A greenhouse research group tests crop protection on tomatoes in several houses. It needs a remote-controlled spraying robot that keeps the operator out of the mist. The robot drives between two crop rows on the heating pipes, sprays both sides, then crosses the concrete path and turns into the next row. The group will change spray heights, angles and pressures between experiments, and its technicians must clean, adjust and repair the robot with hand tools. Young plants need the whole spray band lowered. Leaves are wet, dew forms at night and spray settles on everything.

The maker is a small agricultural-machinery workshop. It cuts, machines, forms, welds and prints parts, and it can call on foundries, forges, moulders, finishers, electronics assemblers and catalogue suppliers.

| Need | Target or limit |
|---|---|
| Output | 20 a year |
| Payload | 50 kg of spray mixture |
| Spray | both sides at 3 bar, robot moving at 0.25 m/s |
| Row length per fill | at least 120 m |
| Spray outlets | from 0.8 m or lower to 1.8 m or higher; whole band lowers by at least 250 mm |
| Heating pipes (given) | 51 mm diameter, 500 ± 10 mm centres |
| Pipe tops (given) | 51 to 80 mm above the path; at least 100 mm above the row's floor |
| Width in the row | at most 800 mm |
| Length | at most 1,100 mm |
| Height | at most 2,300 mm |
| Dry mass | at most 120 kg |
| Supply | 24 V, to suit the group's chargers; 2 h of work per charge |
| Stopping | within 0.5 m of a pressed stop button or lost radio, from any speed |
| Stability | full, on a 10° cross slope |
| Electrical equipment | IP54 |

**Design reasoning**

**1. What one pass down a row demands**

- I start from 92 kg dry. The pieces as sized add up to nearer 105 kg, an estimate to be weighed, so I take loads from 105 + 50 = 155 kg, or 1,520 N.
- Twelve tips at 0.4 L/min use 4.8 L/min at 3 bar. A 50 L fill lasts 10.4 min, which is 156 m at 0.25 m/s.
- I estimate a mean draw of 200 W, so two hours take 400 Wh.

**2. Pipes and path without changing wheels**

- Each driven shaft carries a grooved roller for the pipe and a tyre for the path. A lifting second set of wheels would need its own actuator and lock. Here the change happens by driving on.
- The roller runs at a radius of 87.5 − 8 = 79.5 mm and the tyre's radius is 145 mm. In the row the tyre hangs 65.5 mm below the pipe's top, inside the 100 mm available.
- The groove has a 10 mm flat, which takes gauges of 490 to 510 mm. The tyre clears the pipe by 8.5 mm, or 3.5 mm at the widest gauge.
- Two undriven rollers follow 520 mm behind on a through shaft. Its encoder measures the row free of drive slip.
- On the path the far end stands on two castors. Four fixed tyres would scrub sideways in every turn.
- The castors must be locked in line before a row, where they pass about 10 mm outside the pipes, or 5 mm at the widest gauge. Left free, they can swing into them. Their pedals would call someone to the robot at every row, into fresh mist, so an electric lock worked from the handset must replace them; whether it catches after a short straight run has to be tested.
- With pipe tops at 51 mm the castors would return 14.5 mm below the path. Their beam therefore slides up 20 mm in the posts' slots. The tyres hang just as low there, and have to climb back onto the path.

**3. Steering and pull**

- A single driven axle would need a steered end as well. Two half axles with a motor each steer by their difference.
- Each 200 W, 3,000 rpm motor gives 0.64 N m. Through a 40:1 worm box at 62% and a 12:18 chain at 97%, that is 0.64 × 40 × 0.62 × 1.5 × 0.97 = 23 N m at 50 rpm, with 46 N m at peak.
- Speed is 0.42 m/s on the pipes and 0.76 m/s on the path.
- Both peaks give 2 × 46 / 0.145 = 634 N at the tyres. Climbing a square pipe end 80 mm high takes tan 35° = 0.70 of the axle's load. The driven rollers meet it first, with an estimated 970 N on them, so it takes about 680 N. The drives can't push that hard, and the tyres lose grip as they lift, so the highest pipes need a run-up. At 0.76 m/s the robot holds 45 J, and lifting this end by 14.5 mm takes 14 J. The idler then follows on the driven rollers' grip alone, which wet pipes may not give. Pipes with tops more than 65 mm above the path therefore need sloped lead-ins on their ends, a pair for each row, so that no roller meets a step; their slope has to be tested wet, with a full tank.

**4. Half axles that carry an overhung wheel**

- Each 25 mm stainless shaft runs in two pillow blocks 125 mm apart. The tyre's middle is 159 mm outside the outer block.
- At worst one tyre carries the driven end's 970 N alone, and I add the peak chain pull of 46 / 0.0366 = 1,260 N at 34 mm. The moment is 154 + 42 = 196 N m. Over a section modulus of 1,534 mm³ that is 128 MPa. The sprocket's keyseat, 16 mm further out, leaves about 1,250 mm³ for 161 N m, which is much the same. In a skid, 500 N of side thrust at the tyre adds 500 × 0.145 = 73 N m, and the keyseat then sees 187 MPa, against a yield of about 240 MPa for 303 stainless. The shaft turns under its load, though, and fatigue at the keyseat's notch, wet with spray, is still to be worked out before release. If it falls short, the shaft must be thicker or of a stronger stainless steel.
- The outer block sees about 970 × 284 / 125 = 2.2 kN from the wheel, which is light work for a 205-size bearing.

**5. A frame the group can rearrange**

- A welded tube frame would be lighter, but each new sensor or bracket would mean drilling it. I use 45 mm slotted aluminium, with 45 × 90 mm bars in the base and across the deck's ends.
- At 340 mm wide it leaves 250 mm inside for a 246 mm tank, with the chains and rollers outside.
- M12 screws run into the bars' cores. Their heads bear on a thin slot floor, so they get 20 N m and no more.

**6. Liquid above, batteries below**

- A tank in the base would be steadier. But only 173 mm is left between the gear cases, so 50 L over the bay's full 660 mm would still stand 438 mm high and leave the batteries no place.
- The tank therefore sits on a deck, feeds the pump by gravity and lifts out for cleaning.
- Its middle is 825 mm above the path and the robot's centre of mass is lower. Even at 825 mm, tipping over a pipe takes atan(250 / 825) = 17°.

**7. A spray band that moves as one**

- Six nozzles a side, 260 mm apart, stand from 0.70 to 2.00 m on a mast that slides down 300 mm. A taller fixed set would spray over young plants.
- An 80° fan spreads past 260 mm at 155 mm from the tip. A crop face 400 mm from the row's middle is 222 mm away, so the fans overlap.
- The uprights slide on plastic shoes and two knobs clamp them. An 80 N gas spring carries most of the mast's estimated 9 kg.
- Each nozzle also swivels 15° each way on a friction ball.

**8. Pressure, stirring and shut-off**

- The pump gives 7 L/min at 3 bar against the 4.8 L/min used. A relief regulator sends the surplus through a 4 mm jet along the tank's floor, to stir the mixture. While both sides spray, that is 2.2 L/min; a trial with powders must show whether it keeps them suspended.
- One manifold feeds a solenoid valve for each side. Drip stops close the nozzles.
- The mast's hoses hang in loops between the uprights and take up its travel.

**9. Power and a stop that needs no software**

- Two 12 V, 28 Ah batteries in series hold 672 Wh.
- Two stop buttons in series feed the contactor, pump relay, brakes and valves. Either button stops everything without the controller.
- Radio silence of 0.15 s does the same through the controller.
- The spring brakes give 0.3 × 40 × 1.5 = 18 N m a side, or 248 N at the tyres. The full robot at 0.76 m/s holds 45 J and stops in 0.18 m, plus 0.11 m during the radio delay. The contactor's and brakes' own delays come on top and have to be measured.
- Motor cables run through a splitter on the near end. The leads of the rail sensors, idler encoder, valves and stop buttons meet in a junction box under the deck.

**10. Making twenty a year**

- Profile bars: sawn, and cross-drilled or tapped where core screws go. No dedicated tooling.
- Half axles: turned, keyseated and ground. The idler axle is too long for our lathe, so it is sawn, milled, tapped in a jig and ground.
- Rollers: turned from cast nylon and broached.
- Trays, guards and hangers: laser-cut aluminium, with simple folds and open corners. Mast guides: the same in stainless steel.
- Castor beam: steel box with welded lugs, coated afterwards. Sleeves keep the castor screws from crushing it.
- Tank: rotation-moulded, which gives a closed body and a threaded neck from a two-part shell.
- Switch box, handle elbows and sprocket covers: printed, as their shapes would otherwise need moulds.
- Manifold: drilled and tapped acetal bar.
- Bought: gearmotors, chains, bearings, wheels, castors, pump, valves, nozzles, gas spring and the electrical units, except our own controller board.

**11. Assembly and service**

1. Bolt up the base and posts. Fit the tray with the pump, then the gearmotors.
2. Hang the axles underneath and set their blocks to gauge. Add chains, sprocket covers, guards, rollers, wheels and castor beam.
3. Drop in the deck with its valves already mounted, then fit the switch box and top rails.
4. Build the mast on the bench with its guides in the slots, bolt the guides to the frame and fit the spring.
5. Lower the tank in, then fit its bar and the stop-button bridge.
6. Run cables and hoses. The batteries go in last, over the right base rail behind the motor, and come out the same way.

**12. Check against the brief**

The model that follows still lacks the electric castor lock, the pipe lead-ins and the sealed battery posts; all three hold up its release, as does the half axles' fatigue, which is still to be worked out.

| Target | Verdict |
|---|---|
| 20 a year | met: no process above needs a larger run |
| 50 kg payload | met: 50 L stands 424 mm deep in a 452 mm interior; wall bulge to be tested |
| 3 bar, both sides, 0.25 m/s | met on ratings: 7 against 4.8 L/min, 0.42 m/s available |
| 120 m per fill | met: 156 m |
| Outlets 0.8 to 1.8 m, lowering 250 mm | met: 0.70 to 2.00 m, lowering 300 mm |
| Pipe gauge | met: 490 to 510 mm |
| Pipe tops 51 to 80 mm | not met on the highest, which need a run-up and grip on wet steel; to be tested on the lowest, which need a raised castor beam and tyres that climb 14.5 mm back onto the path |
| Width in the row | met: 710 mm over the castor beam |
| Length | met: about 960 mm, pedals and switch knob included |
| Height | met: 2,018 mm on the path, 2,032 mm on the highest pipes |
| Dry mass | met by estimate: about 105 kg |
| 24 V, 2 h | to be tested: 400 of a nominal 672 Wh, and lead-acid batteries give less than that in two hours |
| Stop in 0.5 m | to be tested: 0.29 m worked on the path, without the contactor's and brakes' own delays; wet pipes may let it slide |
| 10° cross slope | met: 17° |
| IP54 | not met: the sealed batteries stand in the open bay with capped posts only. Posts and main fuse need sealed covers that leave the batteries' vents free; their room under the hoses has to be worked out. To be tested: the box, motors, pump and sensors are meant to hold it |

A guard over the upper sprocket alone would leave the chain's lower part open behind the roller, where it could draw in fingers. A printed cover therefore closes round the lower sprocket, from the front, from below and on the bearing's side. Its edge stands 4 mm off the roller and its wall 3.6 mm off the chain. The guard's lower edge is folded in to shut the space behind it. The roller has to come off before the cover does.

design.py (build123d, millimetres) builds the pieces and their assembly, and ends with product, the parts list, where each made piece names the folder of its shop programs. Its other words: bodies: what moves as one, the first standing still; joins: how the copies of a body hold; joints: a tree, each at 0 in the pose drawn; stops: copies that meet at the end of a range; couples: gears, screws, belts and cables; rolls: how it runs on the floor; cables: drawn only; order: each copy with the way it comes from, and how far; show: about six seconds of the product at work; along: threaded on before the wire is fixed; carries: the load of its use; yearly: how many are made in a year; spec: the ratings, loads, sizes and flows of such a product; drives: what moves each axis; tools: tool points with their payload. Part 1 of 4:

FILE: design.py
"""Remote-controlled greenhouse spraying robot.

A tower of slotted aluminium on two driven half axles. Grooved rollers run on the heating pipes; on the path it
stands on two tyres and two castors. x lies across the row, y runs from the switch box to the mast.
Heights named _H are measured from the frame's underside, which is BASE_Z above the floor.
"""
import math
from collections import defaultdict

from build123d import *


# ---------------------------------------------------------------- stock and threads
SHEET, PLATE, THICK_PLATE = 3.04, 6.35, 9.53
BEND_R = 4
BEND_OUT = BEND_R + SHEET
CLEAR = {3: 3.4, 4: 4.5, 5: 5.5, 6: 6.6, 8: 9, 12: 13.5}
PITCH = {3: 0.5, 4: 0.7, 5: 0.8, 6: 1, 8: 1.25}
R18, R12, R34 = (9.728, 0.907), (20.955, 1.814), (26.441, 1.814)  # ISO 7-1, taper R in parallel Rp, tight on the thread: diameter, pitch
TAPER_OUT = 2  # a taper thread is tight before its collar meets the face
G14 = (13.157, 1.337)  # ISO 228, on a flat seal
DRILL_POINT = 0.3  # of the diameter

# ---------------------------------------------------------------- slotted profile: stock 45 x 45 L and 45 x 90 L with slot 10, as Bosch Rexroth and compatibles
PROFILE, PROFILE_R, PROFILE_WALL = 45, 3, 1.6
HALF = PROFILE / 2
SLOT, SLOT_LIP, SLOT_DEPTH, SLOT_ROOM = 10, 6, 12.5, 20
SLOT_FLOOR, FLOOR_W = HALF - SLOT_DEPTH, 17.6  # from the core's middle
CORE_D, CORE_RING, CORE_RIB = 10, 14.6, 3
CORE_THREAD, CORE_DRILL_D, CORE_TAP = 12, 10.2, 27
HEAD_BORE, HEAD_BORE_DEEP = 19, SLOT_LIP + 1  # lets an M12 head through the lips
NUT_L, NUT_W, NUT_TOP, NUT_BOTTOM, NUT_BALL = 22, 14, 2, 10.5, 4
SLOT_SCREWS = {"Short slot screw": 12, "Slot screw": 16, "Long slot screw": 20, "Strut screw": 25, "Block screw": 30, "Long strut screw": 70}  # lengths, all M8
TIP_ROOM = 0.5  # between a screw's tip and the slot's floor
BRACKET_W, BRACKET_T, BRACKET_WEB = 41, 5, 3
BRACKETS = {"Corner bracket": (PROFILE, HALF), "Small bracket": (32, 21)}  # leg, place of the hole

# ---------------------------------------------------------------- running gear
TYRE_D, TYRE_W, RIM_D = 290, 45, 230
HUB_D, HUB_L = 44, 35
AXLE_Z = TYRE_D / 2
BORE, AXLE_D = 25, 24.98
BLOCK_H, BLOCK_L, BLOCK_W, BLOCK_FOOT, BLOCK_HOLES = 36.5, 140, 38, 15, 105  # UCP205
RING_D, RING_SHORT, RING_LONG, RING_SCREW = 34, 14.3, 19.8, 16.3  # UC205
BASE_Z = AXLE_Z + BLOCK_H
RAIL_GAUGE, PIPE_D = 500, 51  # the pipes' tops lie 51 to 80 above the path; those more than 65 above it need sloped lead-ins, which are still to be designed
ROLLER_D, ROLLER_W, ROLLER_X = 175, 80, 197
GROOVE_R, GROOVE_DEPTH = PIPE_D / 2 + 0.5, 8
GROOVE_FLAT = 10  # takes gauges of 490 to 510
GROOVE_AT = RAIL_GAUGE / 2 - ROLLER_X
KEY_W, KEY_H, KEY_DEPTH, KEYWAY_TOP = 8, 7, 4, 15.8  # DIN 6885 on a 25 shaft
SPROCKET_KEY, ROLLER_KEY, WHEEL_KEY = 20, 63, 28
MOTOR_KEY_W, MOTOR_KEY_DEPTH, MOTOR_KEYWAY_TOP = 5, 3, 9.3  # DIN 6885 on a 14 shaft
END_TAP, END_DRILL, END_DRILL_D = 20, 25, 6.8
END_FLOAT = 0.4  # the caps seat on the shafts' ends, so that no screw clamps through nylon
CAP_D, CAP_T = 36, 6
SPACER_D, WHEEL_SPACER_L = 36, 12  # keeps the tyre 8.5 off the pipe
WASHER_T = 4  # DIN 7349
CHAIN_PITCH, CHAIN_LINKS, CHAIN_ROLLER, CHAIN_INSIDE = 12.7, 50, 8.5, 7.75  # ISO 606 08B-1
AXLE_TEETH, MOTOR_TEETH, TOOTH_W, SPROCKET_L = 18, 12, 7.2, 23
AXLE_HUB, MOTOR_HUB = 40, 33
AXLE_PITCH_R, MOTOR_PITCH_R = (CHAIN_PITCH / 2 / math.sin(math.pi / teeth) for teeth in (AXLE_TEETH, MOTOR_TEETH))
FREE_LINKS = CHAIN_LINKS - (AXLE_TEETH + MOTOR_TEETH) / 2
CHAIN_CENTRES = CHAIN_PITCH / 4 * (FREE_LINKS + math.sqrt(FREE_LINKS ** 2 - 2 * ((AXLE_TEETH - MOTOR_TEETH) / math.pi) ** 2))

# ---------------------------------------------------------------- frame
FRAME_W, FRAME_L, POST_L = 340, 750, 880
INNER_W, INNER_L = FRAME_W - 2 * PROFILE, FRAME_L - 2 * PROFILE
POST_X, FAR_Y = FRAME_W / 2 - HALF, FRAME_L - HALF
BASE_TOP_H = 2 * PROFILE
DECK_H = 320
DECK_TOP_H = DECK_H + 2 * PROFILE
DECK_RAIL_H = DECK_TOP_H - PROFILE
TOP_H = POST_L + PROFILE
BEAM_TOP_H = TOP_H + PROFILE
CROSS_SCREW_HS = (HALF, 3 * HALF, DECK_H + HALF, DECK_H + 3 * HALF)
STOP_POST_L, STOP_PAD_T = 122, 5
KEEPER_LAP, KEEPER_NOTCH = 12, 22

AXLE_Y = 110
IDLER_Y = 630  # the castors' pedals swing clear of its rollers at every setting of their beam
SPROCKET_X = POST_X + RING_SHORT
CHAIN_X = SPROCKET_X + SPROCKET_L - TOOTH_W / 2
SPACER_L = ROLLER_X - SPROCKET_X - SPROCKET_L
IDLER_SPACER_L = ROLLER_X - SPROCKET_X
WHEEL_X = ROLLER_X + ROLLER_W + WHEEL_SPACER_L
HALF_AXLE_L = 320
HALF_AXLE_X = WHEEL_X + HUB_L + END_FLOAT - HALF_AXLE_L
IDLER_L = 2 * (ROLLER_X + ROLLER_W + END_FLOAT)
HALF_AXLE_KEYS = [(SPROCKET_X + SPROCKET_L / 2 - HALF_AXLE_X, SPROCKET_KEY), (ROLLER_X + ROLLER_W / 2 - HALF_AXLE_X, ROLLER_KEY), (WHEEL_X + HUB_L / 2 - HALF_AXLE_X, WHEEL_KEY)]
IDLER_KEYS = [(IDLER_L / 2 + side * (ROLLER_X + ROLLER_W / 2), ROLLER_KEY) for side in (-1, 1)]

# ---------------------------------------------------------------- gearmotors, worm size 030
GEAR_X = 118
GEAR_W, GEAR_L, GEAR_FOOT, GEAR_TOP, WORM_OFFSET = 56, 80, 40, 57, 30
GEAR_HOLES = [(x, y) for x in (-22, 22) for y in (-27, 27)]
MOTOR_D, MOTOR_START, BRAKE_START, MOTOR_END = 63, 55, 205, 245
OUTPUT_D, OUTPUT_SEAT = 18, 14
GEAR_H = BASE_TOP_H + PLATE + GEAR_FOOT
CHAIN_SLOPE = math.asin((GEAR_H + BLOCK_H) / CHAIN_CENTRES)
GEAR_Y = AXLE_Y + CHAIN_CENTRES * math.cos(CHAIN_SLOPE)
MOTOR_PLATE_SCREWS = (-58, 230)  # along the rail, from the output
CSK_D = {6: 13.5, 8: 18}  # for ISO 10642
GUARD_X, GUARD_ROUND, GUARD_LOW, GUARD_RIM = 197, 40, 125, 25  # its outer face; its reach round and under the upper sprocket
GUARD_FOOT, GUARD_SCREW, GUARD_GAP = 28, 16, 5.5

# ---------------------------------------------------------------- castors
CASTOR_X, CASTOR_HIGH, CASTOR_D, CASTOR_TRAIL, CASTOR_PLATE = 310, 128, 100, 35, 3  # locked in line, they pass 10 outside the pipes
CASTOR_HOLES = [(x, y) for x in (-30, 30) for y in (-25, 25)]
CASTOR_TURNS = {-1: 90, 1: 40}  # where each wheel trails, in degrees from +x
BEAM_L, BEAM_DEEP, BEAM_HIGH, BEAM_WALL, BEAM_R = 710, 80, 60, 2, 4
BEAM_H = CASTOR_HIGH + BEAM_HIGH / 2 - BASE_Z
CASTOR_Y = FRAME_L + THICK_PLATE + BEAM_DEEP / 2
SLEEVE_D, SLEEVE_WALL, SLEEVE_L, SLEEVE_HOLE = 14, 2.5, 59, 14.5
LUG_W, LUG_LOW_H, LUG_TOP_H = 45, -48, 85

# ---------------------------------------------------------------- batteries and pump
BATTERY_W, BATTERY_L, BATTERY_HIGH = 166, 175, 125  # 12 V 28 Ah
TERMINAL_X, TERMINAL_Y, TERMINAL_HIGH = 62, -70, 6
BATTERY_Y = 200  # the first battery's near face
BATTERY_RUN = 2 * BATTERY_L
FLOOR_H = PROFILE + SHEET
TRAY_START, TRAY_END, TRAY_RIM, TRAY_PLAY = 47, 596, 22, 1
STRAP_W, STRAP_FOOT, STRAP_TOE, STRAP_SCREW, STRAP_PLAY = 76, 31, 46, 17, 2.5
PAD_T, PAD_SQUEEZE, PAD_L, PAD_AT = 8, 2.5, 30, 25
STRAP_Y, STRAP_HALF, STRAP_HIGH = BATTERY_Y + BATTERY_RUN / 2, BATTERY_RUN / 2 + STRAP_PLAY + SHEET, BATTERY_HIGH + PAD_T - PAD_SQUEEZE
STRAP_SCREWS = [(x, STRAP_Y + side * (STRAP_HALF + STRAP_SCREW)) for x in (-HALF, HALF) for side in (-1, 1)]
HATCH_Y, HATCH_LIFT = 586, 66  # behind the right motor, where a battery is lifted over the base rail
PUMP_Y, PUMP_D, PUMP_AXIS, PUMP_FOOT = 102, 70, 48, 12
PUMP_HOLES = [(x, y) for x in (-62, 62) for y in (-43, 43)]
PORT_X, PORT_Y, PORT_TOP = 32, 46, 100

# ---------------------------------------------------------------- tank
TANK_W, TANK_HIGH, TANK_R, TANK_WALL = 246, 461, 15, 4.5
TANK_L, TANK_Y = 510, 310
TANK_H = DECK_TOP_H + SHEET
RIB_Y, RIB_W, RIB_DEPTH, RIB_R = 85, 24, 6, 5
NECK_D, NECK_HIGH, NECK_ROOT, NECK_R = 200, 38, 3, 6
NECK_PITCH, THREAD_START, THREAD_ROOT, THREAD_CREST, THREAD_HIGH, LID_PLAY = 6, NECK_HIGH - 18, 4.4, 1.4, 2, 0.3  # a turn and a half
FILL_HOLE = 176
LID_D, LID_SKIRT, LID_T = 222, 19, 4
OUTLET_X, OUTLET_Y, OUTLET_HOLE = 55, 170, 25  # from the tank's middle
RETURN_X, RETURN_Z, RETURN_HOLE, JET_D = -60, 40, 16.5, 4  # in the far wall
LEVEL_X, LEVEL_Z, LEVEL_HOLE = 6, 28, 12.5
TANK_PLAY, TANK_RIM, DECK_W = 2, 17, 336
TANK_STOP_Y, TANK_BAR_Y, TANK_BAR_W = 200, 136, 26
BRIDGE_Y, BRIDGE_W, BRIDGE_HIGH = 160, 60, 40
TANK_LIFT, TANK_SHIFT = 140, 30  # on its way out: up until the valve is over the deck, then back until the level sensor passes the switch box
WINDOW, WINDOW_AT = (100, 80, 15), (OUTLET_X + 12, OUTLET_Y)  # for the tank's valve

# ---------------------------------------------------------------- valves
LINE_Y, LINE_H = 300, 258
MANIFOLD_L, MANIFOLD_W, MANIFOLD_HIGH, MANIFOLD_BORE = 160, 40, 60, 12
PORT_TAP, PORT_DRILL, PORT_DRILL_D, PORT_SCREW = 16, 21, 19, 12
GAUGE_TAP, GAUGE_DRILL_D = 10, 8.8
VALVE_X = 40  # either valve's coil swings clear of the other as it is screwed in
MANIFOLD_BOLTS = [(-52, 30), (52, 30)]
CARRIER_START, CARRIER_SCREW_Y, CARRIER_RIGHT = 172, 235, 196
STRAINER_X, STRAINER_Y, STRAINER_PORT_H = 172, 200, 305
STRAINER_BOLTS = [(10, -14), (10, 14)]
NIPPLE_L = 120
NIPPLE_END_X = MANIFOLD_L / 2 - PORT_SCREW + NIPPLE_L
HANGER_W, HANGER_FOOT, HANGER_TOE, HANGER_SCREW, HANGER_HOLE = 54, 24, 18, 17, 22.5
REGULATOR_X, REGULATOR_TOP = 210, 36
RETURN_PIPE_D, RETURN_PIPE_WALL, RETURN_PIPE_L, UNION_HIGH, SOCKET = 20, 2, 78, 34, 14
STAY_W, STAY_END, STAY_HOLE = 50, 16, 20.5
RETURN_PIPE_H = LINE_H + REGULATOR_TOP + UNION_HIGH - SOCKET
GAUGE_D, GAUGE_DEEP, GAUGE_H, GAUGE_PLATE_W = 63, 28, 144, 32
GAUGE_SEAT, GAUGE_SEAL_T = 12, 1.6  # the stem squeezes the seal by a sixth

# ---------------------------------------------------------------- mast
MAST_X, MAST_TOP_H = 85, 1825
MAST_L, MAST_GAP = 1425, 2
MAST_Y = FRAME_L + MAST_GAP  # near face
RUNG_L = 2 * MAST_X - PROFILE
STOP_W, STOP_LEG, STOP_WALL, STOP_HOLES = 30, 25, 3, 47
RUNG_HS = (POST_L - STOP_W / 2, 1182, 1795)
HANDLE_H, HANDLE_SPAN, HANDLE_X, HANDLE_D, HANDLE_WALL = 1412, 250, 140, 16, 2
MAST_TRAVEL = HANDLE_H - STOP_W / 2 - BEAM_TOP_H - STOP_POST_L - STOP_PAD_T
ELBOW_X, ELBOW_D, ELBOW_R, ELBOW_SOCKET = 109, 22, 24, 12
TANG_W, TANG_START = 30, 69
TONGUE_W, TONGUE_L, PIN_AT, PIN_D, PIN_HOLE = 12, 16, 8, 4, 4.2
PRINT_PLAY = 0.3
GUIDE_FOOT_W, GUIDE_HIGH, GUIDE_SCREWS, GUIDE_HOLES = 80, 70, (20, 55), 25
KNOB_L, SHOE_PLAY, SHOE_DEEP = 15, 0.2, 12.1
STRUT_X, STRUT_H, STRUT_D, STRUT_ROD, STRUT_TUBE_L, STRUT_ROD_L = 28, 3 * HALF, 19, 8, 390, 415
EYE_D, EYE_T, EYE_NECK, STRUT_SPACER_D = 16, 10, 30, 20
STRUT_SPACER_L = MAST_GAP + PROFILE + WASHER_T
NOZZLE_TOP_H, NOZZLE_PITCH, NOZZLE_LEVELS = 1815, 260, 6  # the two lowest, behind the tank
NOZZLE_HS = [NOZZLE_TOP_H - level * NOZZLE_PITCH for level in range(NOZZLE_LEVELS)]
NOZZLE_BALL, NOZZLE_TIP, NOZZLE_AIM = 42, 73, 15
RISER_D, RISER_WALL, RISER_X, RISER_OFF, RISER_HOLE = 16, 1, 105, 15, 6
RISER_Y = MAST_Y + PROFILE + RISER_OFF
RISER_L = 1375
RISER_H = NOZZLE_TOP_H + 18 - RISER_L
RISER_CLAMP_HS = (640, 1130, 1662)
FEED_H, FEED_OFF, FEED_TURNS = 1215, 24, {-1: 20, 1: 55}  # where each hose lies beside its riser, in degrees from +x
TWIN_CLIP_HS, HOSE_CLAMP_H = (900, 1090), 690
CLAMP_REACH = RISER_X - MAST_X
HOSE_X, HOSE_Y = RUNG_L / 2 - RISER_OFF, MAST_Y + HALF + CLAMP_REACH  # the hoses' loops hang between the uprights, whose feet pass them on the way down

# ---------------------------------------------------------------- switch box: u to the right, v up, w toward the viewer
BOX_W, BOX_HIGH, BOX_DEEP, BOX_WALL, BOX_R, BOX_EDGE = 242, 178, 88, 4, 9, 4
BOX_H = 789
SILL_HIGH, SILL_DEEP = 6, 1.2  # the lip along the face's lower edge is sunk, as the face lies on the printer's bed
GASKET_T, GASKET_GAP, GASKET_W = 3, 2, 8  # foam, squeezed by a third
HUMP_LEFT, HUMP_TOP_RIGHT, HUMP_RIGHT, HUMP_HIGH, HUMP_R = -5, 60, 80, 52, 26
EAR_W, EAR_OUT, EAR_T, EAR_SEAT, EAR_BORE, CLINCH_HOLE = 14, 17, 6, 4, 9, 5.4
BOX_SCREWS = [(u * 104, v * (BOX_HIGH / 2 + 9)) for u in (-1, 1) for v in (-1, 1)]
PANEL_SCREWS = [(u * POST_X, v * 62) for u in (-1, 1) for v in (-1, 1)]
TOGGLE_U, TOGGLE_PAIR, TOGGLE_STEP, TOGGLE_HOLE = -52, 16, 28, 12.4
TOGGLES = [*[(TOGGLE_U + side * TOGGLE_PAIR, v) for v in (66, 8) for side in (-1, 1)], *[(TOGGLE_U + k * TOGGLE_STEP, -31) for k in (-1, 0, 1)]]
TOGGLE_TAB, TOGGLE_ROUND = 8, (0, 1, 3, 2, 4, 5, 6)  # each tab from its switch's middle; the order in which the common wire links them
LED_AT, LED_HOLE = (TOGGLE_U, 26), 8.4
ISOLATOR_AT, ISOLATOR_PLATE, ISOLATOR_HOLE = (24, 26), 45, 22.4
SOCKET_AT, SOCKET_HOLE = (80, -26), (7.4, 21.4)
SOCKET_RIM, SOCKET_FLANGE, SOCKET_SEAL_T, SOCKET_SEAL_GAP = 1.5, 2, 1, 0.8
LAMP_U, LAMP_W, ANTENNA_U, ANTENNA_W, TOP_HOLE = -49, 22, 30, 30, 16.4
GLAND_W = 18
TWIN_LEAD_D, TWIN_LEAD_OFF = 4.4, 2.8  # the battery leads, in their gland's two-hole seal
GLANDS = {"sensor": (-66, 12), "harness": (-28, 20), "battery": (44, 16), "charge": (82, 12)}  # u, thread
BOARD_L, BOARD_W, BOARD_T, BOARD_AT, BOARD_HOLE, STANDOFF_L, STANDOFF_D = 124, 100, 1.6, (-44, 4), 3.2, 10, 4.2
BOARD_HOLES = [(u * (BOARD_L / 2 - 5), v * (BOARD_W / 2 - 5)) for u in (-1, 1) for v in (-1, 1)]
BOARD_PLUGS = {"supply": (44, -44), "pump": (26, -44), "lamp": (15, -44), "valves": (0, -44), "contactor": (-22, -44), "sensors": (-56, 4), "panel": (-14, 44), "radio": (22, 44), "driver": (42, 44)}
PANEL_WAYS, PANEL_COMMON, PLUG_PITCH = 10, 8, 2.5  # J6, JST XH
DRIVER_AT, RELAY_AT, RECEIVER_AT, UNIT_LUG = (69, -14), (84, 50), (30, 88), 4
DRIVER_HOLES = [(u, v) for u in (-31, 31) for v in (-26, 26)]
RELAY_HOLES, RECEIVER_HOLES = [(-23, 0)], [(0, -27), (0, 27)]
STRIP_AT, STRIP, STRIP_HOLES = (-24, -59), (56, 14, 28), [(-35, 0), (35, 0)]  # the harness's terminal strip
UNITS = {"Motor driver": (DRIVER_AT, DRIVER_HOLES), "Contactor": (RELAY_AT, RELAY_HOLES), "Radio receiver": (RECEIVER_AT, RECEIVER_HOLES), "Terminal strip": (STRIP_AT, STRIP_HOLES)}
UNIT_STUDS = [(spot[0] + u, spot[1] + v) for spot, holes in UNITS.values() for u, v in holes]

# ---------------------------------------------------------------- sensors and harness
SENSOR_Y, SENSOR_D, SENSOR_L, SENSOR_GAP = 232, 18, 56, 14
SENSOR_Z = AXLE_Z - ROLLER_D / 2 + GROOVE_DEPTH + SENSOR_GAP
ARM_W, ARM_DROP, ARM_STEP_X = 36, 80, 198
NEAR_STOP_X, FAR_STOP_X = 24, -12  # behind the antenna, and between the mast's uprights
JUNCTION_Y, JUNCTION_PITCH, JUNCTION_WAYS = 500, 24, 8
SPLITTER_X, TIE_HS, TIE_AT = -98, (302, 430), (HALF + 3, -HALF - 6)  # the tied cable, from the post's middle


# ================================================================ sketches that several pieces share
def half_section(*points):
    """(radius, z) corners of a round piece, to revolve about Z."""
    with BuildSketch(Plane.XZ) as sketch:
        Polygon(*points, align=None)
    return sketch.sketch


def stepped(*steps, bore=0):
    """The half section of a round piece from its (diameter, from z, to z) steps."""
    outside = [point for d, start, end in steps for point in ((d / 2, start), (d / 2, end))]
    return half_section((bore / 2, steps[0][1]), *outside, (bore / 2, steps[-1][2]))


def barb(d, start, length):
    """The steps of a hose tail for a hose of bore d."""
    tooth = length / 3
    return [step for k in range(3) for step in ((d, start + k * tooth, start + (k + 0.5) * tooth), (d + 1, start + (k + 0.5) * tooth, start + (k + 1) * tooth))]


def turned(*steps, bore=0):
    """A round body along Z, as a feature of a larger piece."""
    with BuildPart() as part:
        revolve(stepped(*steps, bore=bore), Axis.Z)
    return part.part


def tapped(d, depth, drill_d, drill_depth):
    """The room of a blind tapped hole that goes down from z = 0."""
    with BuildPart() as part:
        revolve(half_section((0, 0), (d / 2, 0), (d / 2, -depth), (drill_d / 2, -depth), (drill_d / 2, -drill_depth), (0, -drill_depth - DRILL_POINT * drill_d)), Axis.Z)
    return part.part


def bent_strip(plane, *points):
    """The section of a strip of SHEET whose middle runs through the points, with the brake's radius at each corner."""
    with BuildSketch(plane) as sketch:
        with BuildLine():
            FilletPolyline(*points, radius=BEND_R + SHEET / 2)
        trace(line_width=SHEET)
    return sketch.sketch


def keyway(width, top):
    with BuildSketch() as sketch:
        Rectangle(top, width, align=(Align.MIN, Align.CENTER))
    return sketch.sketch


ON_FLOOR = (Align.CENTER, Align.CENTER, Align.MIN)
UNDER = (Align.CENTER, Align.CENTER, Align.MAX)


# ================================================================ frame and mast bars: along Z from 0
def profile_cores(cells):
    return [(0, (k - (cells - 1) / 2) * PROFILE) for k in range(cells)]


def core_void():
    """The core's bore, and a pocket in each corner round it."""
    inside = 2 * (SLOT_FLOOR - PROFILE_WALL)
    with BuildSketch() as sketch:
        Rectangle(inside, inside)
        Circle(CORE_RING / 2, mode=Mode.SUBTRACT)
        for turn in (0, 90):
            Rectangle(inside, CORE_RIB, rotation=turn, mode=Mode.SUBTRACT)
        Circle(CORE_D / 2)
    return sketch.sketch


def profile_section(cells):
    """45 x 45 (one cell) or 45 x 90 (two cells along Y) light profile, with hollow corners and lips."""
    shoulder = SLOT_FLOOR + (SLOT_ROOM - FLOOR_W) / 2
    side = [(FLOOR_W / 2, SLOT_FLOOR), (SLOT_ROOM / 2, shoulder), (SLOT_ROOM / 2, HALF - SLOT_LIP), (SLOT / 2, HALF - SLOT_LIP), (SLOT / 2, HALF)]
    slot = side + [(-u, v) for u, v in reversed(side)]
    void = HALF - SLOT_ROOM / 2 - 2 * PROFILE_WALL
    cores = profile_cores(cells)
    with BuildSketch() as sketch:
        RectangleRounded(PROFILE, cells * PROFILE, PROFILE_R)
        for core, turn in [(cores[0], 180), (cores[-1], 0), *[(core, turn) for core in cores for turn in (90, 270)]]:
            with Locations(Location(core, turn)):
                Polygon(*slot, align=None, mode=Mode.SUBTRACT)
                with Locations((0, HALF - SLOT_LIP / 2)), GridLocations(SLOT + 2 * PROFILE_WALL + void, 0, 2, 1):
                    Rectangle(void, SLOT_LIP - 2 * PROFILE_WALL, mode=Mode.SUBTRACT)
        with GridLocations(PROFILE - 2 * PROFILE_WALL - void, cells * PROFILE - 2 * PROFILE_WALL - void, 2, 2):
            RectangleRounded(void, void, PROFILE_R - PROFILE_WALL, mode=Mode.SUBTRACT)
        with Locations(*cores):
            add(core_void(), mode=Mode.SUBTRACT)
        if cells == 2:
            waist, roof = HALF - SLOT_ROOM / 2 - PROFILE_WALL, HALF - SLOT_FLOOR
            quarter = [(HALF - PROFILE_WALL, waist), (FLOOR_W / 2 + roof - waist, waist), (FLOOR_W / 2, roof)]
            top = quarter + [(-x, y) for x, y in reversed(quarter)]
            Polygon(*top, *[(-x, -y) for x, y in top], align=None, mode=Mode.SUBTRACT)
    return sketch.sketch


# cells, length, cross holes for core screws (heads toward +X), tapped ends
BARS = {
    "Post": (1, POST_L, CROSS_SCREW_HS, (POST_L,)),
    "Cross member": (2, INNER_W, (), (0, INNER_W)),
    "Base rail": (2, INNER_L, (), ()),
    "Deck rail": (1, INNER_L, (), ()),
    "Top rail": (1, FRAME_L, (HALF, FAR_Y), ()),
    "Head bar": (1, INNER_W, (), ()),
    "Top beam": (1, FRAME_W, (FRAME_W / 2,), ()),
    "Stop post": (1, STOP_POST_L, (STOP_POST_L - HALF,), (0,)),  # its cross hole stays empty
    "Mast upright": (1, MAST_L, (), ()),
    "Mast rung": (1, RUNG_L, (), ()),
}


def make_bar(cells, length, cross_holes, tapped_ends):
    with BuildPart() as part:
        extrude(profile_section(cells), length)
        for z in cross_holes:
            with Locations(Plane((HALF, 0, z), z_dir=(1, 0, 0))):
                CounterBoreHole(CLEAR[CORE_THREAD] / 2, HEAD_BORE / 2, HEAD_BORE_DEEP)
        for z in tapped_ends:
            with Locations(*[(x, y, z) for x, y in profile_cores(cells)]):
                Cylinder(CORE_THREAD / 2, 2 * CORE_TAP, mode=Mode.SUBTRACT)
    return part.part


def make_post():
    return make_bar(*BARS["Post"])


def make_cross_member():
    return make_bar(*BARS["Cross member"])


def make_base_rail():
    return make_bar(*BARS["Base rail"])


def make_deck_rail():
    return make_bar(*BARS["Deck rail"])


def make_top_rail():
    return make_bar(*BARS["Top rail"])


def make_head_bar():
    return make_bar(*BARS["Head bar"])


def make_top_beam():
    return make_bar(*BARS["Top beam"])


def make_stop_post():
    return make_bar(*BARS["Stop post"])


def make_mast_upright():
    return make_bar(*BARS["Mast upright"])


def make_mast_rung():
    return make_bar(*BARS["Mast rung"])


# ================================================================ axles, rollers and spacers: along Z from 0
AXLE_CHAMFER, EDGE = 0.5, 0.5


def make_axle(length, keys, tapped_ends):
    """Ground stainless shaft with its keyseats toward +X."""
    with BuildPart() as part:
        Cylinder(AXLE_D / 2, length, align=ON_FLOOR)
        chamfer(part.edges().filter_by(GeomType.CIRCLE), AXLE_CHAMFER)
        with BuildSketch(Plane.YZ.offset(BORE / 2 - KEY_DEPTH)):
            for z, key_length in keys:
                with Locations((0, z)):
                    SlotOverall(key_length, KEY_W, rotation=90)
        extrude(amount=KEY_DEPTH, mode=Mode.SUBTRACT)
        with Locations(*[Plane((0, 0, z), z_dir=(0, 0, 1 if z else -1)) for z in tapped_ends]):
            add(tapped(8, END_TAP, END_DRILL_D, END_DRILL), mode=Mode.SUBTRACT)
    return part.part


def make_half_axle():
    return make_axle(HALF_AXLE_L, HALF_AXLE_KEYS, (HALF_AXLE_L,))


def make_idler_axle():
    return make_axle(IDLER_L, IDLER_KEYS, (0, IDLER_L))


ROLLER_CHAMFER = 1


def make_rail_roller():
    """Nylon roller; its groove takes a 51 mm heating pipe, with room to each side."""
    with BuildPart() as part:
        revolve(stepped((ROLLER_D, 0, ROLLER_W), bore=BORE), Axis.Z)
        chamfer(part.edges().filter_by(GeomType.CIRCLE), ROLLER_CHAMFER)
        with BuildSketch(Plane.XZ):
            with Locations((ROLLER_D / 2 - GROOVE_DEPTH + GROOVE_R, GROOVE_AT)):
                SlotCenterToCenter(GROOVE_FLAT, 2 * GROOVE_R, rotation=90)
        revolve(axis=Axis.Z, mode=Mode.SUBTRACT)
        extrude(keyway(KEY_W, KEYWAY_TOP), ROLLER_W, mode=Mode.SUBTRACT)
    return part.part


SPACER_BORE = 25.2


def make_ring(d, bore, length):
    with BuildPart() as part:
        revolve(stepped((d, 0, length), bore=bore), Axis.Z)
        chamfer(part.edges().filter_by(GeomType.CIRCLE).group_by(SortBy.RADIUS)[-1], EDGE)
    return part.part


def make_axle_spacer():
    return make_ring(SPACER_D, SPACER_BORE, SPACER_L)


def make_idler_spacer():
    return make_ring(SPACER_D, SPACER_BORE, IDLER_SPACER_L)


def make_wheel_spacer():
    return make_ring(SPACER_D, SPACER_BORE, WHEEL_SPACER_L)


def make_strut_spacer():
    return make_ring(STRUT_SPACER_D, CLEAR[8], STRUT_SPACER_L)


def make_axle_cap():
    with BuildPart() as part:
        add(make_ring(CAP_D, CLEAR[8], CAP_T))
        with Locations((0, 0, CAP_T)):
            CounterSinkHole(CLEAR[8] / 2, CSK_D[8] / 2, counter_sink_angle=90)
    return part.part


# ================================================================ flat plates: on z = 0
CORNER_R = 3


def motor_plate_outline():
    """For the right side, about the gear case's middle. It slides along the rail to tension the chain."""
    rail, (first, last) = POST_X - GEAR_X, MOTOR_PLATE_SCREWS
    inner, outer, end = -GEAR_W / 2 - 3, rail + HALF - 1.5, 14
    with BuildSketch() as sketch:
        Polygon((inner, first - end), (outer, first - end), (outer, last + end), (rail - HALF, last + end), (rail - HALF, GEAR_L), (inner, GEAR_L / 2), align=None)
        fillet(sketch.vertices(), CORNER_R)
        with Locations(*[(rail, y) for y in MOTOR_PLATE_SCREWS]):
            Circle(CLEAR[8] / 2, mode=Mode.SUBTRACT)
    return sketch.sketch


def make_motor_plate_right():
    with BuildPart() as part:
        extrude(motor_plate_outline(), PLATE)
        with Locations(*[Plane((x, y, 0), z_dir=(0, 0, -1)) for x, y in GEAR_HOLES]):
            CounterSinkHole(CLEAR[6] / 2, CSK_D[6] / 2, counter_sink_angle=90)
    return part.part


def make_motor_plate_left():
    with BuildPart() as part:
        mirror(make_motor_plate_right(), Plane.YZ)
    return part.part


def make_beam_lug():
    """Welded to the castor beam, bolted to a far post; y is the height above the frame's underside."""
    with BuildPart() as part:
        with BuildSketch():
            with Locations((0, (LUG_LOW_H + LUG_TOP_H) / 2)):
                RectangleRounded(LUG_W, LUG_TOP_H - LUG_LOW_H, CORNER_R)
            with Locations(*[(0, h) for h in CROSS_SCREW_HS[:2]]):
                Circle(CLEAR[8] / 2, mode=Mode.SUBTRACT)
        extrude(amount=THICK_PLATE)
    return part.part


def make_tank_bar():
    with BuildPart() as part:
        with BuildSketch():
            RectangleRounded(DECK_W, TANK_BAR_W, CORNER_R)
            with GridLocations(2 * POST_X, 0, 2, 1):
                Circle(CLEAR[8] / 2, mode=Mode.SUBTRACT)
        extrude(amount=SHEET)
    return part.part


def make_post_keeper():
    """About its screw in the top beam; it laps the stop post's foot on both sides of the slot, so that the post can't turn."""
    with BuildPart() as part:
        with BuildSketch():
            with Locations((0, KEEPER_LAP / 2)):
                RectangleRounded(PROFILE, PROFILE + KEEPER_LAP - 1, CORNER_R)
            with Locations((0, HALF + KEEPER_LAP)):
                SlotOverall(2 * KEEPER_NOTCH, SLOT, rotation=90, mode=Mode.SUBTRACT)
            Circle(CLEAR[8] / 2, mode=Mode.SUBTRACT)
        extrude(amount=SHEET)
    return part.part


def make_gauge_plate():
    """About its screw; the gauge's G1/4 stem goes through the upper hole."""
    rise = GAUGE_H - 3 * HALF
    with BuildPart() as part:
        with BuildSketch():
            with Locations((0, rise / 2)):
                RectangleRounded(GAUGE_PLATE_W, rise + GAUGE_PLATE_W, CORNER_R)
            Circle(CLEAR[8] / 2, mode=Mode.SUBTRACT)
            with Locations((0, rise)):
                Circle(13.5 / 2, mode=Mode.SUBTRACT)
        extrude(amount=PLATE)
    return part.part


def tang_outline(start):
    """A handle's tang from x = start; x counts from the mast's middle."""
    shoulder, tip = MAST_X + HALF, ELBOW_X + TONGUE_L
    with BuildSketch() as sketch:
        Polygon((start, -TANG_W / 2), (shoulder, -TANG_W / 2), (shoulder, -TONGUE_W / 2), (tip, -TONGUE_W / 2), (tip, TONGUE_W / 2), (shoulder, TONGUE_W / 2), (shoulder, TANG_W / 2), (start, TANG_W / 2), align=None)
        fillet([corner for corner in sketch.vertices() if corner.X > 0], 1.5)
        with Locations((MAST_X, 0)):
            Circle(CLEAR[8] / 2, mode=Mode.SUBTRACT)
        with Locations((ELBOW_X + PIN_AT, 0)):
            Circle(PIN_HOLE / 2, mode=Mode.SUBTRACT)
    return sketch.sketch


def make_handle_tang():
    with BuildPart() as part:
        extrude(tang_outline(TANG_START), PLATE)
    return part.part


def make_handle_strap():
    """Both lower tangs in one piece; it carries the upper stop bar."""
    with BuildPart() as part:
        extrude(tang_outline(0), PLATE)
        with Locations((STOP_HOLES, 0)):
            Hole(CLEAR[8] / 2)
        mirror(about=Plane.YZ)
    return part.part


def box_outline(inset=0):
    """The switch box seen from the front, with the hump that holds the radio."""
    right, top = BOX_W / 2, BOX_HIGH / 2
    with BuildSketch() as sketch:
        Polygon((-right, -top), (right, -top), (right, top), (HUMP_RIGHT, top), (HUMP_TOP_RIGHT, top + HUMP_HIGH), (HUMP_LEFT, top + HUMP_HIGH), (HUMP_LEFT, top), (-right, top), align=None)
        fillet([corner for corner in sketch.vertices() if corner.X == HUMP_TOP_RIGHT], HUMP_R)
        fillet([corner for corner in sketch.vertices() if abs(corner.X) == right or corner.Y > top and corner.X == HUMP_LEFT], BOX_R)
        fillet([corner for corner in sketch.vertices() if corner.Y == top and corner.X in (HUMP_LEFT, HUMP_RIGHT)], 2)
        if inset:
            offset(amount=-inset, mode=Mode.REPLACE)
    return sketch.sketch


def make_back_panel():
    """Closes the switch box, carries its units and cools the motor driver. Clinched studs and blind standoffs shut all holes inside the gasket."""
    with BuildPart() as part:
        with BuildSketch():
            RectangleRounded(DECK_W, BOX_HIGH, CORNER_R)
            add(box_outline())
            with GridLocations(2 * BOX_SCREWS[-1][0], 0, 2, 1):
                RectangleRounded(EAR_W + 6, BOX_HIGH + 2 * EAR_OUT + 2, CORNER_R)
            with Locations(*PANEL_SCREWS):
                Circle(CLEAR[8] / 2, mode=Mode.SUBTRACT)
        extrude(amount=SHEET)
        with Locations(*BOX_SCREWS):
            Hole(CLINCH_HOLE / 2)
        with Locations(*UNIT_STUDS):
            Hole(4 / 2)
        with Locations(BOARD_AT), Locations(*BOARD_HOLES):
            Hole(STANDOFF_D / 2)
    return part.part


def make_box_gasket():
    with BuildPart() as part:
        with BuildSketch():
            add(box_outline())
            add(box_outline(GASKET_W), mode=Mode.SUBTRACT)
        extrude(amount=GASKET_T)
    return part.part


def make_battery_pad():
    """Foam, glued under a strap's toe, which squeezes it by a third onto a battery."""
    with BuildPart() as part:
        with BuildSketch():
            RectangleRounded(STRAP_W, PAD_L, CORNER_R)
        extrude(amount=PAD_T)
    return part.part


def make_stop_pad():
    """Glued on the stop post; the lowered mast rests on it."""
    with BuildPart() as part:
        with BuildSketch():
            RectangleRounded(PROFILE, PROFILE, PROFILE_R)
        extrude(amount=STOP_PAD_T)
    return part.part


def make_riser_cap():
    """Welded on a riser's top."""
    with BuildPart() as part:
        Cylinder(RISER_D / 2, SHEET, align=ON_FLOOR)
    return part.part


def make_controller_board():
    with BuildPart() as part:
        with BuildSketch():
            Rectangle(BOARD_L, BOARD_W)
            with Locations(*BOARD_HOLES):
                Circle(BOARD_HOLE / 2, mode=Mode.SUBTRACT)
        extrude(amount=BOARD_T)
    return part.part


# ================================================================ bent sheet
MID = SHEET / 2
TRAY_HALF = BATTERY_W / 2 + TRAY_PLAY + BEND_OUT  # the batteries stand on the flat between the bends
TRAY_RIM_START = BATTERY_Y - 10


def make_battery_tray():
    """Lies on the middle rail, and carries the pump and both batteries; y as in the frame."""
    with BuildPart() as part:
        section = bent_strip(Plane.XZ.offset(-TRAY_END), (MID - TRAY_HALF, TRAY_RIM), (MID - TRAY_HALF, MID), (TRAY_HALF - MID, MID), (TRAY_HALF - MID, TRAY_RIM))
        extrude(section, TRAY_END - TRAY_RIM_START, dir=(0, -1, 0))
        with Locations((0, (TRAY_START + TRAY_RIM_START) / 2)):
            Box(2 * (TRAY_HALF - BEND_OUT - SHEET), TRAY_RIM_START - TRAY_START, SHEET, align=ON_FLOOR)
        with Locations(*STRAP_SCREWS):
            Hole(CLEAR[8] / 2)
        with Locations((0, PUMP_Y)), Locations(*PUMP_HOLES):
            Hole(5 / 2)
    return part.part


def make_battery_strap():
    """One at each end of the pair, about its leg's outer face; the toe lies toward +Y. With the far one off, both batteries slide out."""
    top = STRAP_HIGH + MID
    with BuildPart() as part:
        extrude(bent_strip(Plane.YZ, (-STRAP_FOOT, MID), (MID, MID), (MID, top), (STRAP_TOE, top)), STRAP_W / 2, both=True)
        with Locations((0, -STRAP_SCREW)), GridLocations(PROFILE, 0, 2, 1):
            Hole(CLEAR[8] / 2)
    return part.part


STOP_BOX = (56, 56, 30, 40)  # long, wide, high, offset from its screw
BRIDGE_STUD_X, BRIDGE_SCREW_Z = NEAR_STOP_X + STOP_BOX[3], SHEET + HALF


def make_stop_bridge():
    """Drops in between the top rails; it keeps the tank's near end down, and carries the near stop button."""
    wall = INNER_W / 2 - MID
    with BuildPart() as part:
        extrude(bent_strip(Plane.XZ, (-wall, BRIDGE_HIGH), (-wall, MID), (wall, MID), (wall, BRIDGE_HIGH)), BRIDGE_W / 2, both=True)
        with Locations(Plane((0, 0, BRIDGE_SCREW_Z), z_dir=(1, 0, 0))):
            Hole(CLEAR[8] / 2)
        with Locations((BRIDGE_STUD_X, 0)):
            Hole(8 / 2)
    return part.part


DECK_HALF = TANK_L / 2 + TANK_PLAY + SHEET


def make_tank_deck():
    """Lies on the deck rails; its rims stiffen it, and hold the tank lengthwise."""
    with BuildPart() as part:
        extrude(bent_strip(Plane.YZ, (MID - DECK_HALF, TANK_RIM), (MID - DECK_HALF, MID), (DECK_HALF - MID, MID), (DECK_HALF - MID, TANK_RIM)), DECK_W / 2, both=True)
        with BuildSketch():
            with Locations(WINDOW_AT):
                RectangleRounded(*WINDOW)
            with GridLocations(2 * POST_X, 2 * TANK_STOP_Y, 2, 2):
                Circle(CLEAR[8] / 2)
        extrude(amount=SHEET, mode=Mode.SUBTRACT)
    return part.part


CARRIER_END = LINE_Y - MANIFOLD_W / 2
CARRIER_DROP = DECK_RAIL_H - LINE_H  # to the manifold's axis
CARRIER_LOW = CARRIER_DROP + MANIFOLD_W / 2 + 6
# x, height over the manifold's axis, diameter: the inlet, the gauge's fitting and both bolts
CARRIER_HOLES = [(0, 0, 32), (-VALVE_X, 0, 18), *[(x, z, CLEAR[6]) for x, z in MANIFOLD_BOLTS]]


def carrier_top():
    """Its ear on the right stays the return pipe, so that the regulator can't turn on its thread."""
    flat_end = CARRIER_END - BEND_OUT - SHEET
    with BuildSketch() as sketch:
        with Locations(((CARRIER_RIGHT - DECK_W / 2) / 2, (CARRIER_START + flat_end) / 2)):
            RectangleRounded(CARRIER_RIGHT + DECK_W / 2, flat_end - CARRIER_START, CORNER_R)
        with Locations((REGULATOR_X + STAY_END, LINE_Y + STAY_END)):
            RectangleRounded(STAY_W, LINE_Y + STAY_END - CARRIER_SCREW_Y, CORNER_R, align=(Align.MAX, Align.MAX))
        with Locations((REGULATOR_X, LINE_Y)):
            Circle(STAY_HOLE / 2, mode=Mode.SUBTRACT)
        with Locations((-POST_X, CARRIER_SCREW_Y), (POST_X, CARRIER_SCREW_Y)):
            Circle(CLEAR[8] / 2, mode=Mode.SUBTRACT)
        with Locations((STRAINER_X, STRAINER_Y)), Locations(*STRAINER_BOLTS):
            Circle(CLEAR[6] / 2, mode=Mode.SUBTRACT)
    return sketch.sketch


def make_valve_carrier():
    """Hangs under the deck rails, with the manifold on its flange; y as in the frame, its top at z = 0."""
    with BuildPart() as part:
        extrude(bent_strip(Plane.YZ, (CARRIER_START, -MID), (CARRIER_END - MID, -MID), (CARRIER_END - MID, -CARRIER_LOW)), MANIFOLD_L / 2, both=True)
        extrude(carrier_top(), -SHEET)
        with BuildSketch(Plane.XZ.offset(-CARRIER_END)):
            for x, z, d in CARRIER_HOLES:
                with Locations((x, z - CARRIER_DROP)):
                    Circle(d / 2)
        extrude(amount=SHEET, mode=Mode.SUBTRACT)
    return part.part


GUIDE_BACK = HALF + MAST_GAP - SHOE_PLAY
GUIDE_TOE, GUIDE_HEEL = 20, GUIDE_BACK - BEND_OUT - SHEET


def make_mast_guide():
    """Its foot is bolted on a cross bar. Its leg carries two shoes that run in an upright's slot, or a shoe and the knob that draws the slot's lips against it."""
    with BuildPart() as part:
        extrude(bent_strip(Plane.YZ, (0, MID), (GUIDE_BACK - MID, MID), (GUIDE_BACK - MID, GUIDE_HIGH)), HALF, both=True)
        with BuildSketch():
            with Locations((0, (GUIDE_HEEL - GUIDE_TOE) / 2)):
                RectangleRounded(GUIDE_FOOT_W, GUIDE_HEEL + GUIDE_TOE, CORNER_R)
        extrude(amount=SHEET)
        with GridLocations(2 * GUIDE_HOLES, 0, 2, 1):
            Hole(CLEAR[8] / 2)
        with Locations(*[Plane((0, GUIDE_BACK, z), z_dir=(0, 1, 0)) for z in GUIDE_SCREWS]):
            Hole(CLEAR[8] / 2)
    return part.part


def make_pipe_hanger():
    """Hangs under a deck rail, about the rail's middle; a nipple passes through its leg, and takes no knock into the manifold's thread."""
    with BuildPart() as part:
        extrude(bent_strip(Plane.XZ, (HANGER_TOE, -MID), (-HANGER_FOOT, -MID), (-HANGER_FOOT, -CARRIER_DROP - HANGER_HOLE)), HANGER_W / 2, both=True)
        with GridLocations(0, 2 * HANGER_SCREW, 1, 2):
            Hole(CLEAR[8] / 2)
        with Locations(Plane((-HANGER_FOOT, 0, -CARRIER_DROP), z_dir=(1, 0, 0))):
            Hole(HANGER_HOLE / 2)
    return part.part


# The chain guard lies about the upper sprocket: X along the frame, Y up, its outer face at z = 0.
GUARD_DEEP = GUARD_X - FRAME_W / 2
CHAIN_WAY = Vector(math.cos(CHAIN_SLOPE), math.sin(CHAIN_SLOPE))
CHAIN_SIDE = CHAIN_WAY.rotate(Axis.Z, 90) * GUARD_ROUND
GUARD_HOLLOW = ROLLER_D / 2 + GUARD_GAP  # the roller itself covers the lower sprocket
GUARD_CORNERS = [Vector(GUARD_ROUND, -GUARD_LOW), Vector(GUARD_ROUND, GUARD_ROUND), Vector(-GUARD_ROUND * math.tan(CHAIN_SLOPE / 2), GUARD_ROUND),
                 CHAIN_SIDE - CHAIN_WAY * (CHAIN_CENTRES - math.sqrt(GUARD_HOLLOW ** 2 - GUARD_ROUND ** 2))]
GUARD_SILL, GUARD_TONGUE = Vector(-38, -GUARD_LOW), 145  # where the lower rim starts; nearer the roller, a flat tongue goes on down over the sprocket cover's wall
GUARD_HOLES = [(GUARD_ROUND + BEND_OUT + GUARD_SCREW, h - GEAR_H) for h in CROSS_SCREW_HS[:2]]


def guard_face():
    with BuildSketch() as sketch:
        Polygon(*GUARD_CORNERS, (GUARD_CORNERS[-1].X, -GUARD_TONGUE), (GUARD_SILL.X, -GUARD_TONGUE), GUARD_SILL, align=None)
        with Locations(-CHAIN_WAY * CHAIN_CENTRES):
            Circle(GUARD_HOLLOW, mode=Mode.SUBTRACT)
    return sketch.sketch


def guard_edges():
    """The far, the top, the slanted and the lower edge, each stopping short of its corners: (start, length, along, outward)."""
    for start, end in [*zip(GUARD_CORNERS, GUARD_CORNERS[1:]), (GUARD_SILL, GUARD_CORNERS[0])]:
        along = (end - start).normalized()
        yield start + along * SHEET, (end - start).length - 2 * SHEET, along, along.rotate(Axis.Z, -90)


def make_chain_guard_right():
    """Four rims turn in toward the frame; the far one goes on as the foot."""
    knee = BEND_OUT - MID
    with BuildPart() as part:
        extrude(guard_face(), -SHEET)
        for k, (start, length, along, out) in enumerate(guard_edges()):
            down = [(knee, -GUARD_RIM)] if k else [(knee, MID - GUARD_DEEP), (BEND_OUT + GUARD_FOOT, MID - GUARD_DEEP)]
            extrude(bent_strip(Plane(start, x_dir=out, z_dir=-along), (-1, -MID), (knee, -MID), *down), length, dir=along)
        with Locations(*GUARD_HOLES):
            Hole(CLEAR[8] / 2)
    return part.part


def make_chain_guard_left():
    with BuildPart() as part:
        mirror(make_chain_guard_right(), Plane.XY)
    return part.part


ARM_REACH, ARM_STEP = RAIL_GAUGE / 2 - POST_X, ARM_STEP_X - POST_X
ARM_END, SENSOR_HOLE = 20, 18.5

def make_sensor_arm():
    """Holds an inductive sensor over the pipe; about its screw under the base rail."""
    with BuildPart() as part:
        extrude(bent_strip(Plane.XZ, (-ARM_END, -MID), (ARM_STEP, -MID), (ARM_STEP, -ARM_DROP - MID), (ARM_REACH + ARM_END, -ARM_DROP - MID)), ARM_W / 2, both=True)
        Hole(CLEAR[8] / 2)
        with Locations((ARM_REACH, 0)):
            Hole(SENSOR_HOLE / 2)
    return part.part


# ================================================================ sawn sections
BEAM_HOLES = [(side * CASTOR_X + x, y) for side in (-1, 1) for x, y in CASTOR_HOLES]


def make_castor_beam():
    with BuildPart() as part:
        with BuildSketch(Plane.YZ):
            RectangleRounded(BEAM_DEEP, BEAM_HIGH, BEAM_R)
            RectangleRounded(BEAM_DEEP - 2 * BEAM_WALL, BEAM_HIGH - 2 * BEAM_WALL, BEAM_R - BEAM_WALL, mode=Mode.SUBTRACT)
        extrude(amount=BEAM_L / 2, both=True)
        with Locations(*[(x, y, BEAM_HIGH / 2) for x, y in BEAM_HOLES]):
            CounterBoreHole(CLEAR[8] / 2, SLEEVE_HOLE / 2, 2 * BEAM_WALL)
    return part.part


def make_stop_bar():
    """A channel along X with its back on z = 0; one ends the mast's travel each way."""
    with BuildPart() as part:
        Box(RUNG_L, STOP_W, STOP_LEG, align=ON_FLOOR)
        with Locations((0, 0, STOP_WALL)):
            Box(RUNG_L, STOP_W - 2 * STOP_WALL, STOP_LEG, align=ON_FLOOR, mode=Mode.SUBTRACT)
        with GridLocations(2 * STOP_HOLES, 0, 2, 1):
            Hole(CLEAR[8] / 2)
    return part.part


def make_tube(d, wall, length):
    with BuildPart() as part:
        with BuildSketch():
            Circle(d / 2)
            Circle(d / 2 - wall, mode=Mode.SUBTRACT)
        extrude(amount=length)
    return part.part


HANDLE_TUBE_L = HANDLE_SPAN - 2 * ELBOW_R - PRINT_PLAY


def make_handle_tube():
    return make_tube(HANDLE_D, HANDLE_WALL, HANDLE_TUBE_L)


def make_beam_sleeve():
    """Passes through the beam's top and stands on its floor, so that the castor screw doesn't crush the beam."""
    return make_tube(SLEEVE_D, SLEEVE_WALL, SLEEVE_L)


def make_return_pipe():
    return make_tube(RETURN_PIPE_D, RETURN_PIPE_WALL, RETURN_PIPE_L)


RISER_PORTS = [*[(h - RISER_H, 1, RISER_HOLE) for h in NOZZLE_HS], (FEED_H - RISER_H, -1, 8)]  # height, side, diameter


def make_riser():
    """The wet boom: a hole toward +X under each nozzle, and the feed toward -X."""
    with BuildPart() as part:
        add(make_tube(RISER_D, RISER_WALL, RISER_L))
        for z, side, d in RISER_PORTS:
            with Locations(Plane((0, 0, z), z_dir=(side, 0, 0))):
                Cylinder(d / 2, RISER_D, align=ON_FLOOR, mode=Mode.SUBTRACT)
    return part.part


# mouth and outward direction of each Rp1/2 port: both ends, the two valves, the inlet
MANIFOLD_PORTS = [*[((side * MANIFOLD_L / 2, 0, 0), (side, 0, 0)) for side in (-1, 1)], *[((side * VALVE_X, MANIFOLD_W / 2, 0), (0, 1, 0)) for side in (-1, 1)], ((0, -MANIFOLD_W / 2, 0), (0, -1, 0))]
GAUGE_PORT = ((-VALVE_X, -MANIFOLD_W / 2, 0), (0, -1, 0))


def make_manifold():
    with BuildPart() as part:
        with Locations((0, 0, -MANIFOLD_W / 2)):
            Box(MANIFOLD_L, MANIFOLD_W, MANIFOLD_HIGH, align=ON_FLOOR)
        with Locations(Plane.YZ):
            Hole(MANIFOLD_BORE / 2)
        with Locations(*[Plane(mouth, z_dir=out) for mouth, out in MANIFOLD_PORTS]):
            add(tapped(R12[0], PORT_TAP, PORT_DRILL_D, PORT_DRILL), mode=Mode.SUBTRACT)
        with Locations(Plane(GAUGE_PORT[0], z_dir=GAUGE_PORT[1])):
            add(tapped(R18[0], GAUGE_TAP, GAUGE_DRILL_D, MANIFOLD_W / 2), mode=Mode.SUBTRACT)
        with Locations(*[Plane((x, 0, z), z_dir=(0, 1, 0)) for x, z in MANIFOLD_BOLTS]):
            Hole(CLEAR[6] / 2)
    return part.part


# ================================================================ moulded and printed
def tank_body(inset=0):
    """The tank's outside with its neck shut, or with an inset the room inside it; it stands on z = 0."""
    slant = inset * math.tan(math.radians(22.5))
    floor, mouth = RIB_W / 2 + slant, RIB_W / 2 + slant + 2 * RIB_DEPTH
    side, neck = TANK_W / 2 - inset, NECK_D / 2 - inset
    with BuildPart() as part:
        with Locations((0, 0, inset)):
            Box(2 * side, TANK_L - 2 * inset, TANK_HIGH - 2 * inset, align=ON_FLOOR)
        fillet(part.edges(), TANK_R - inset)
        with BuildSketch() as ribs:
            for turn in (0, 180):
                with Locations((0, -RIB_Y), (0, RIB_Y)):
                    Polygon((side - RIB_DEPTH, -floor), (side + RIB_DEPTH, -mouth), (side + RIB_DEPTH, mouth), (side - RIB_DEPTH, floor), align=None, rotation=turn)
            fillet([corner for corner in ribs.vertices() if abs(corner.X) < side], max(RIB_R + inset, 1))
        extrude(amount=TANK_HIGH + NECK_HIGH, both=True, mode=Mode.SUBTRACT)
        with BuildSketch(Plane.XZ) as section:
            root, roof, rim = max(NECK_ROOT + inset, 1), TANK_HIGH - inset, TANK_HIGH + NECK_HIGH - inset
            Polygon((0, roof - 1), (neck + root + 1, roof - 1), (neck + root + 1, roof), (neck, roof), (neck, rim), (0, rim), align=None)
            for z, radius in ((roof, root), (rim, NECK_R - inset)):
                fillet(section.vertices().sort_by_distance((neck, z, 0))[0], radius)
        revolve(axis=Axis.Z)
    return part.part


# mouth, outward direction and diameter: outlet, return, level sensor
TANK_PORTS = [((OUTLET_X, OUTLET_Y, 0), (0, 0, -1), OUTLET_HOLE), ((RETURN_X, TANK_L / 2, RETURN_Z), (0, 1, 0), RETURN_HOLE), ((LEVEL_X, -TANK_L / 2, LEVEL_Z), (0, -1, 0), LEVEL_HOLE)]


def neck_thread(half_turn, play=0):
    """One half turn of the neck's thread, counted from its start; z = 0 is the tank's top."""
    start, way = THREAD_START + half_turn * NECK_PITCH / 2, (-1) ** half_turn
    half = [(NECK_D / 2 - 1, THREAD_ROOT / 2 + play), (NECK_D / 2 + play, THREAD_ROOT / 2 + play), (NECK_D / 2 + THREAD_HIGH + play, THREAD_CREST / 2 + play)]
    with BuildPart() as part:
        with BuildSketch(Plane.XZ):
            Polygon(*[(r, -z) for r, z in half], *reversed(half), align=None)
        sweep(path=Helix(NECK_PITCH, NECK_PITCH / 2, NECK_D / 2, mode=Mode.PRIVATE), is_frenet=True)
    return part.part.moved(Plane((0, 0, start), x_dir=(way, 0, 0)).location)


def tank_moulding():
    with BuildPart() as part:
        add(tank_body())
        with Locations((0, 0, TANK_HIGH)):
            for half_turn in range(3):
                add(neck_thread(half_turn))
    return part.part


def make_tank():
    """50 litres, rotation-moulded with its threaded neck; the lid seals on the rim that is left round the opening."""
    with BuildPart() as part:
        add(tank_moulding())
        add(tank_body(TANK_WALL), mode=Mode.SUBTRACT)
        for mouth, out, d in [*TANK_PORTS, ((0, 0, TANK_HIGH + NECK_HIGH), (0, 0, 1), FILL_HOLE)]:
            with Locations(Plane(mouth, z_dir=out)):
                Hole(d / 2, 2 * TANK_WALL)
    return part.part
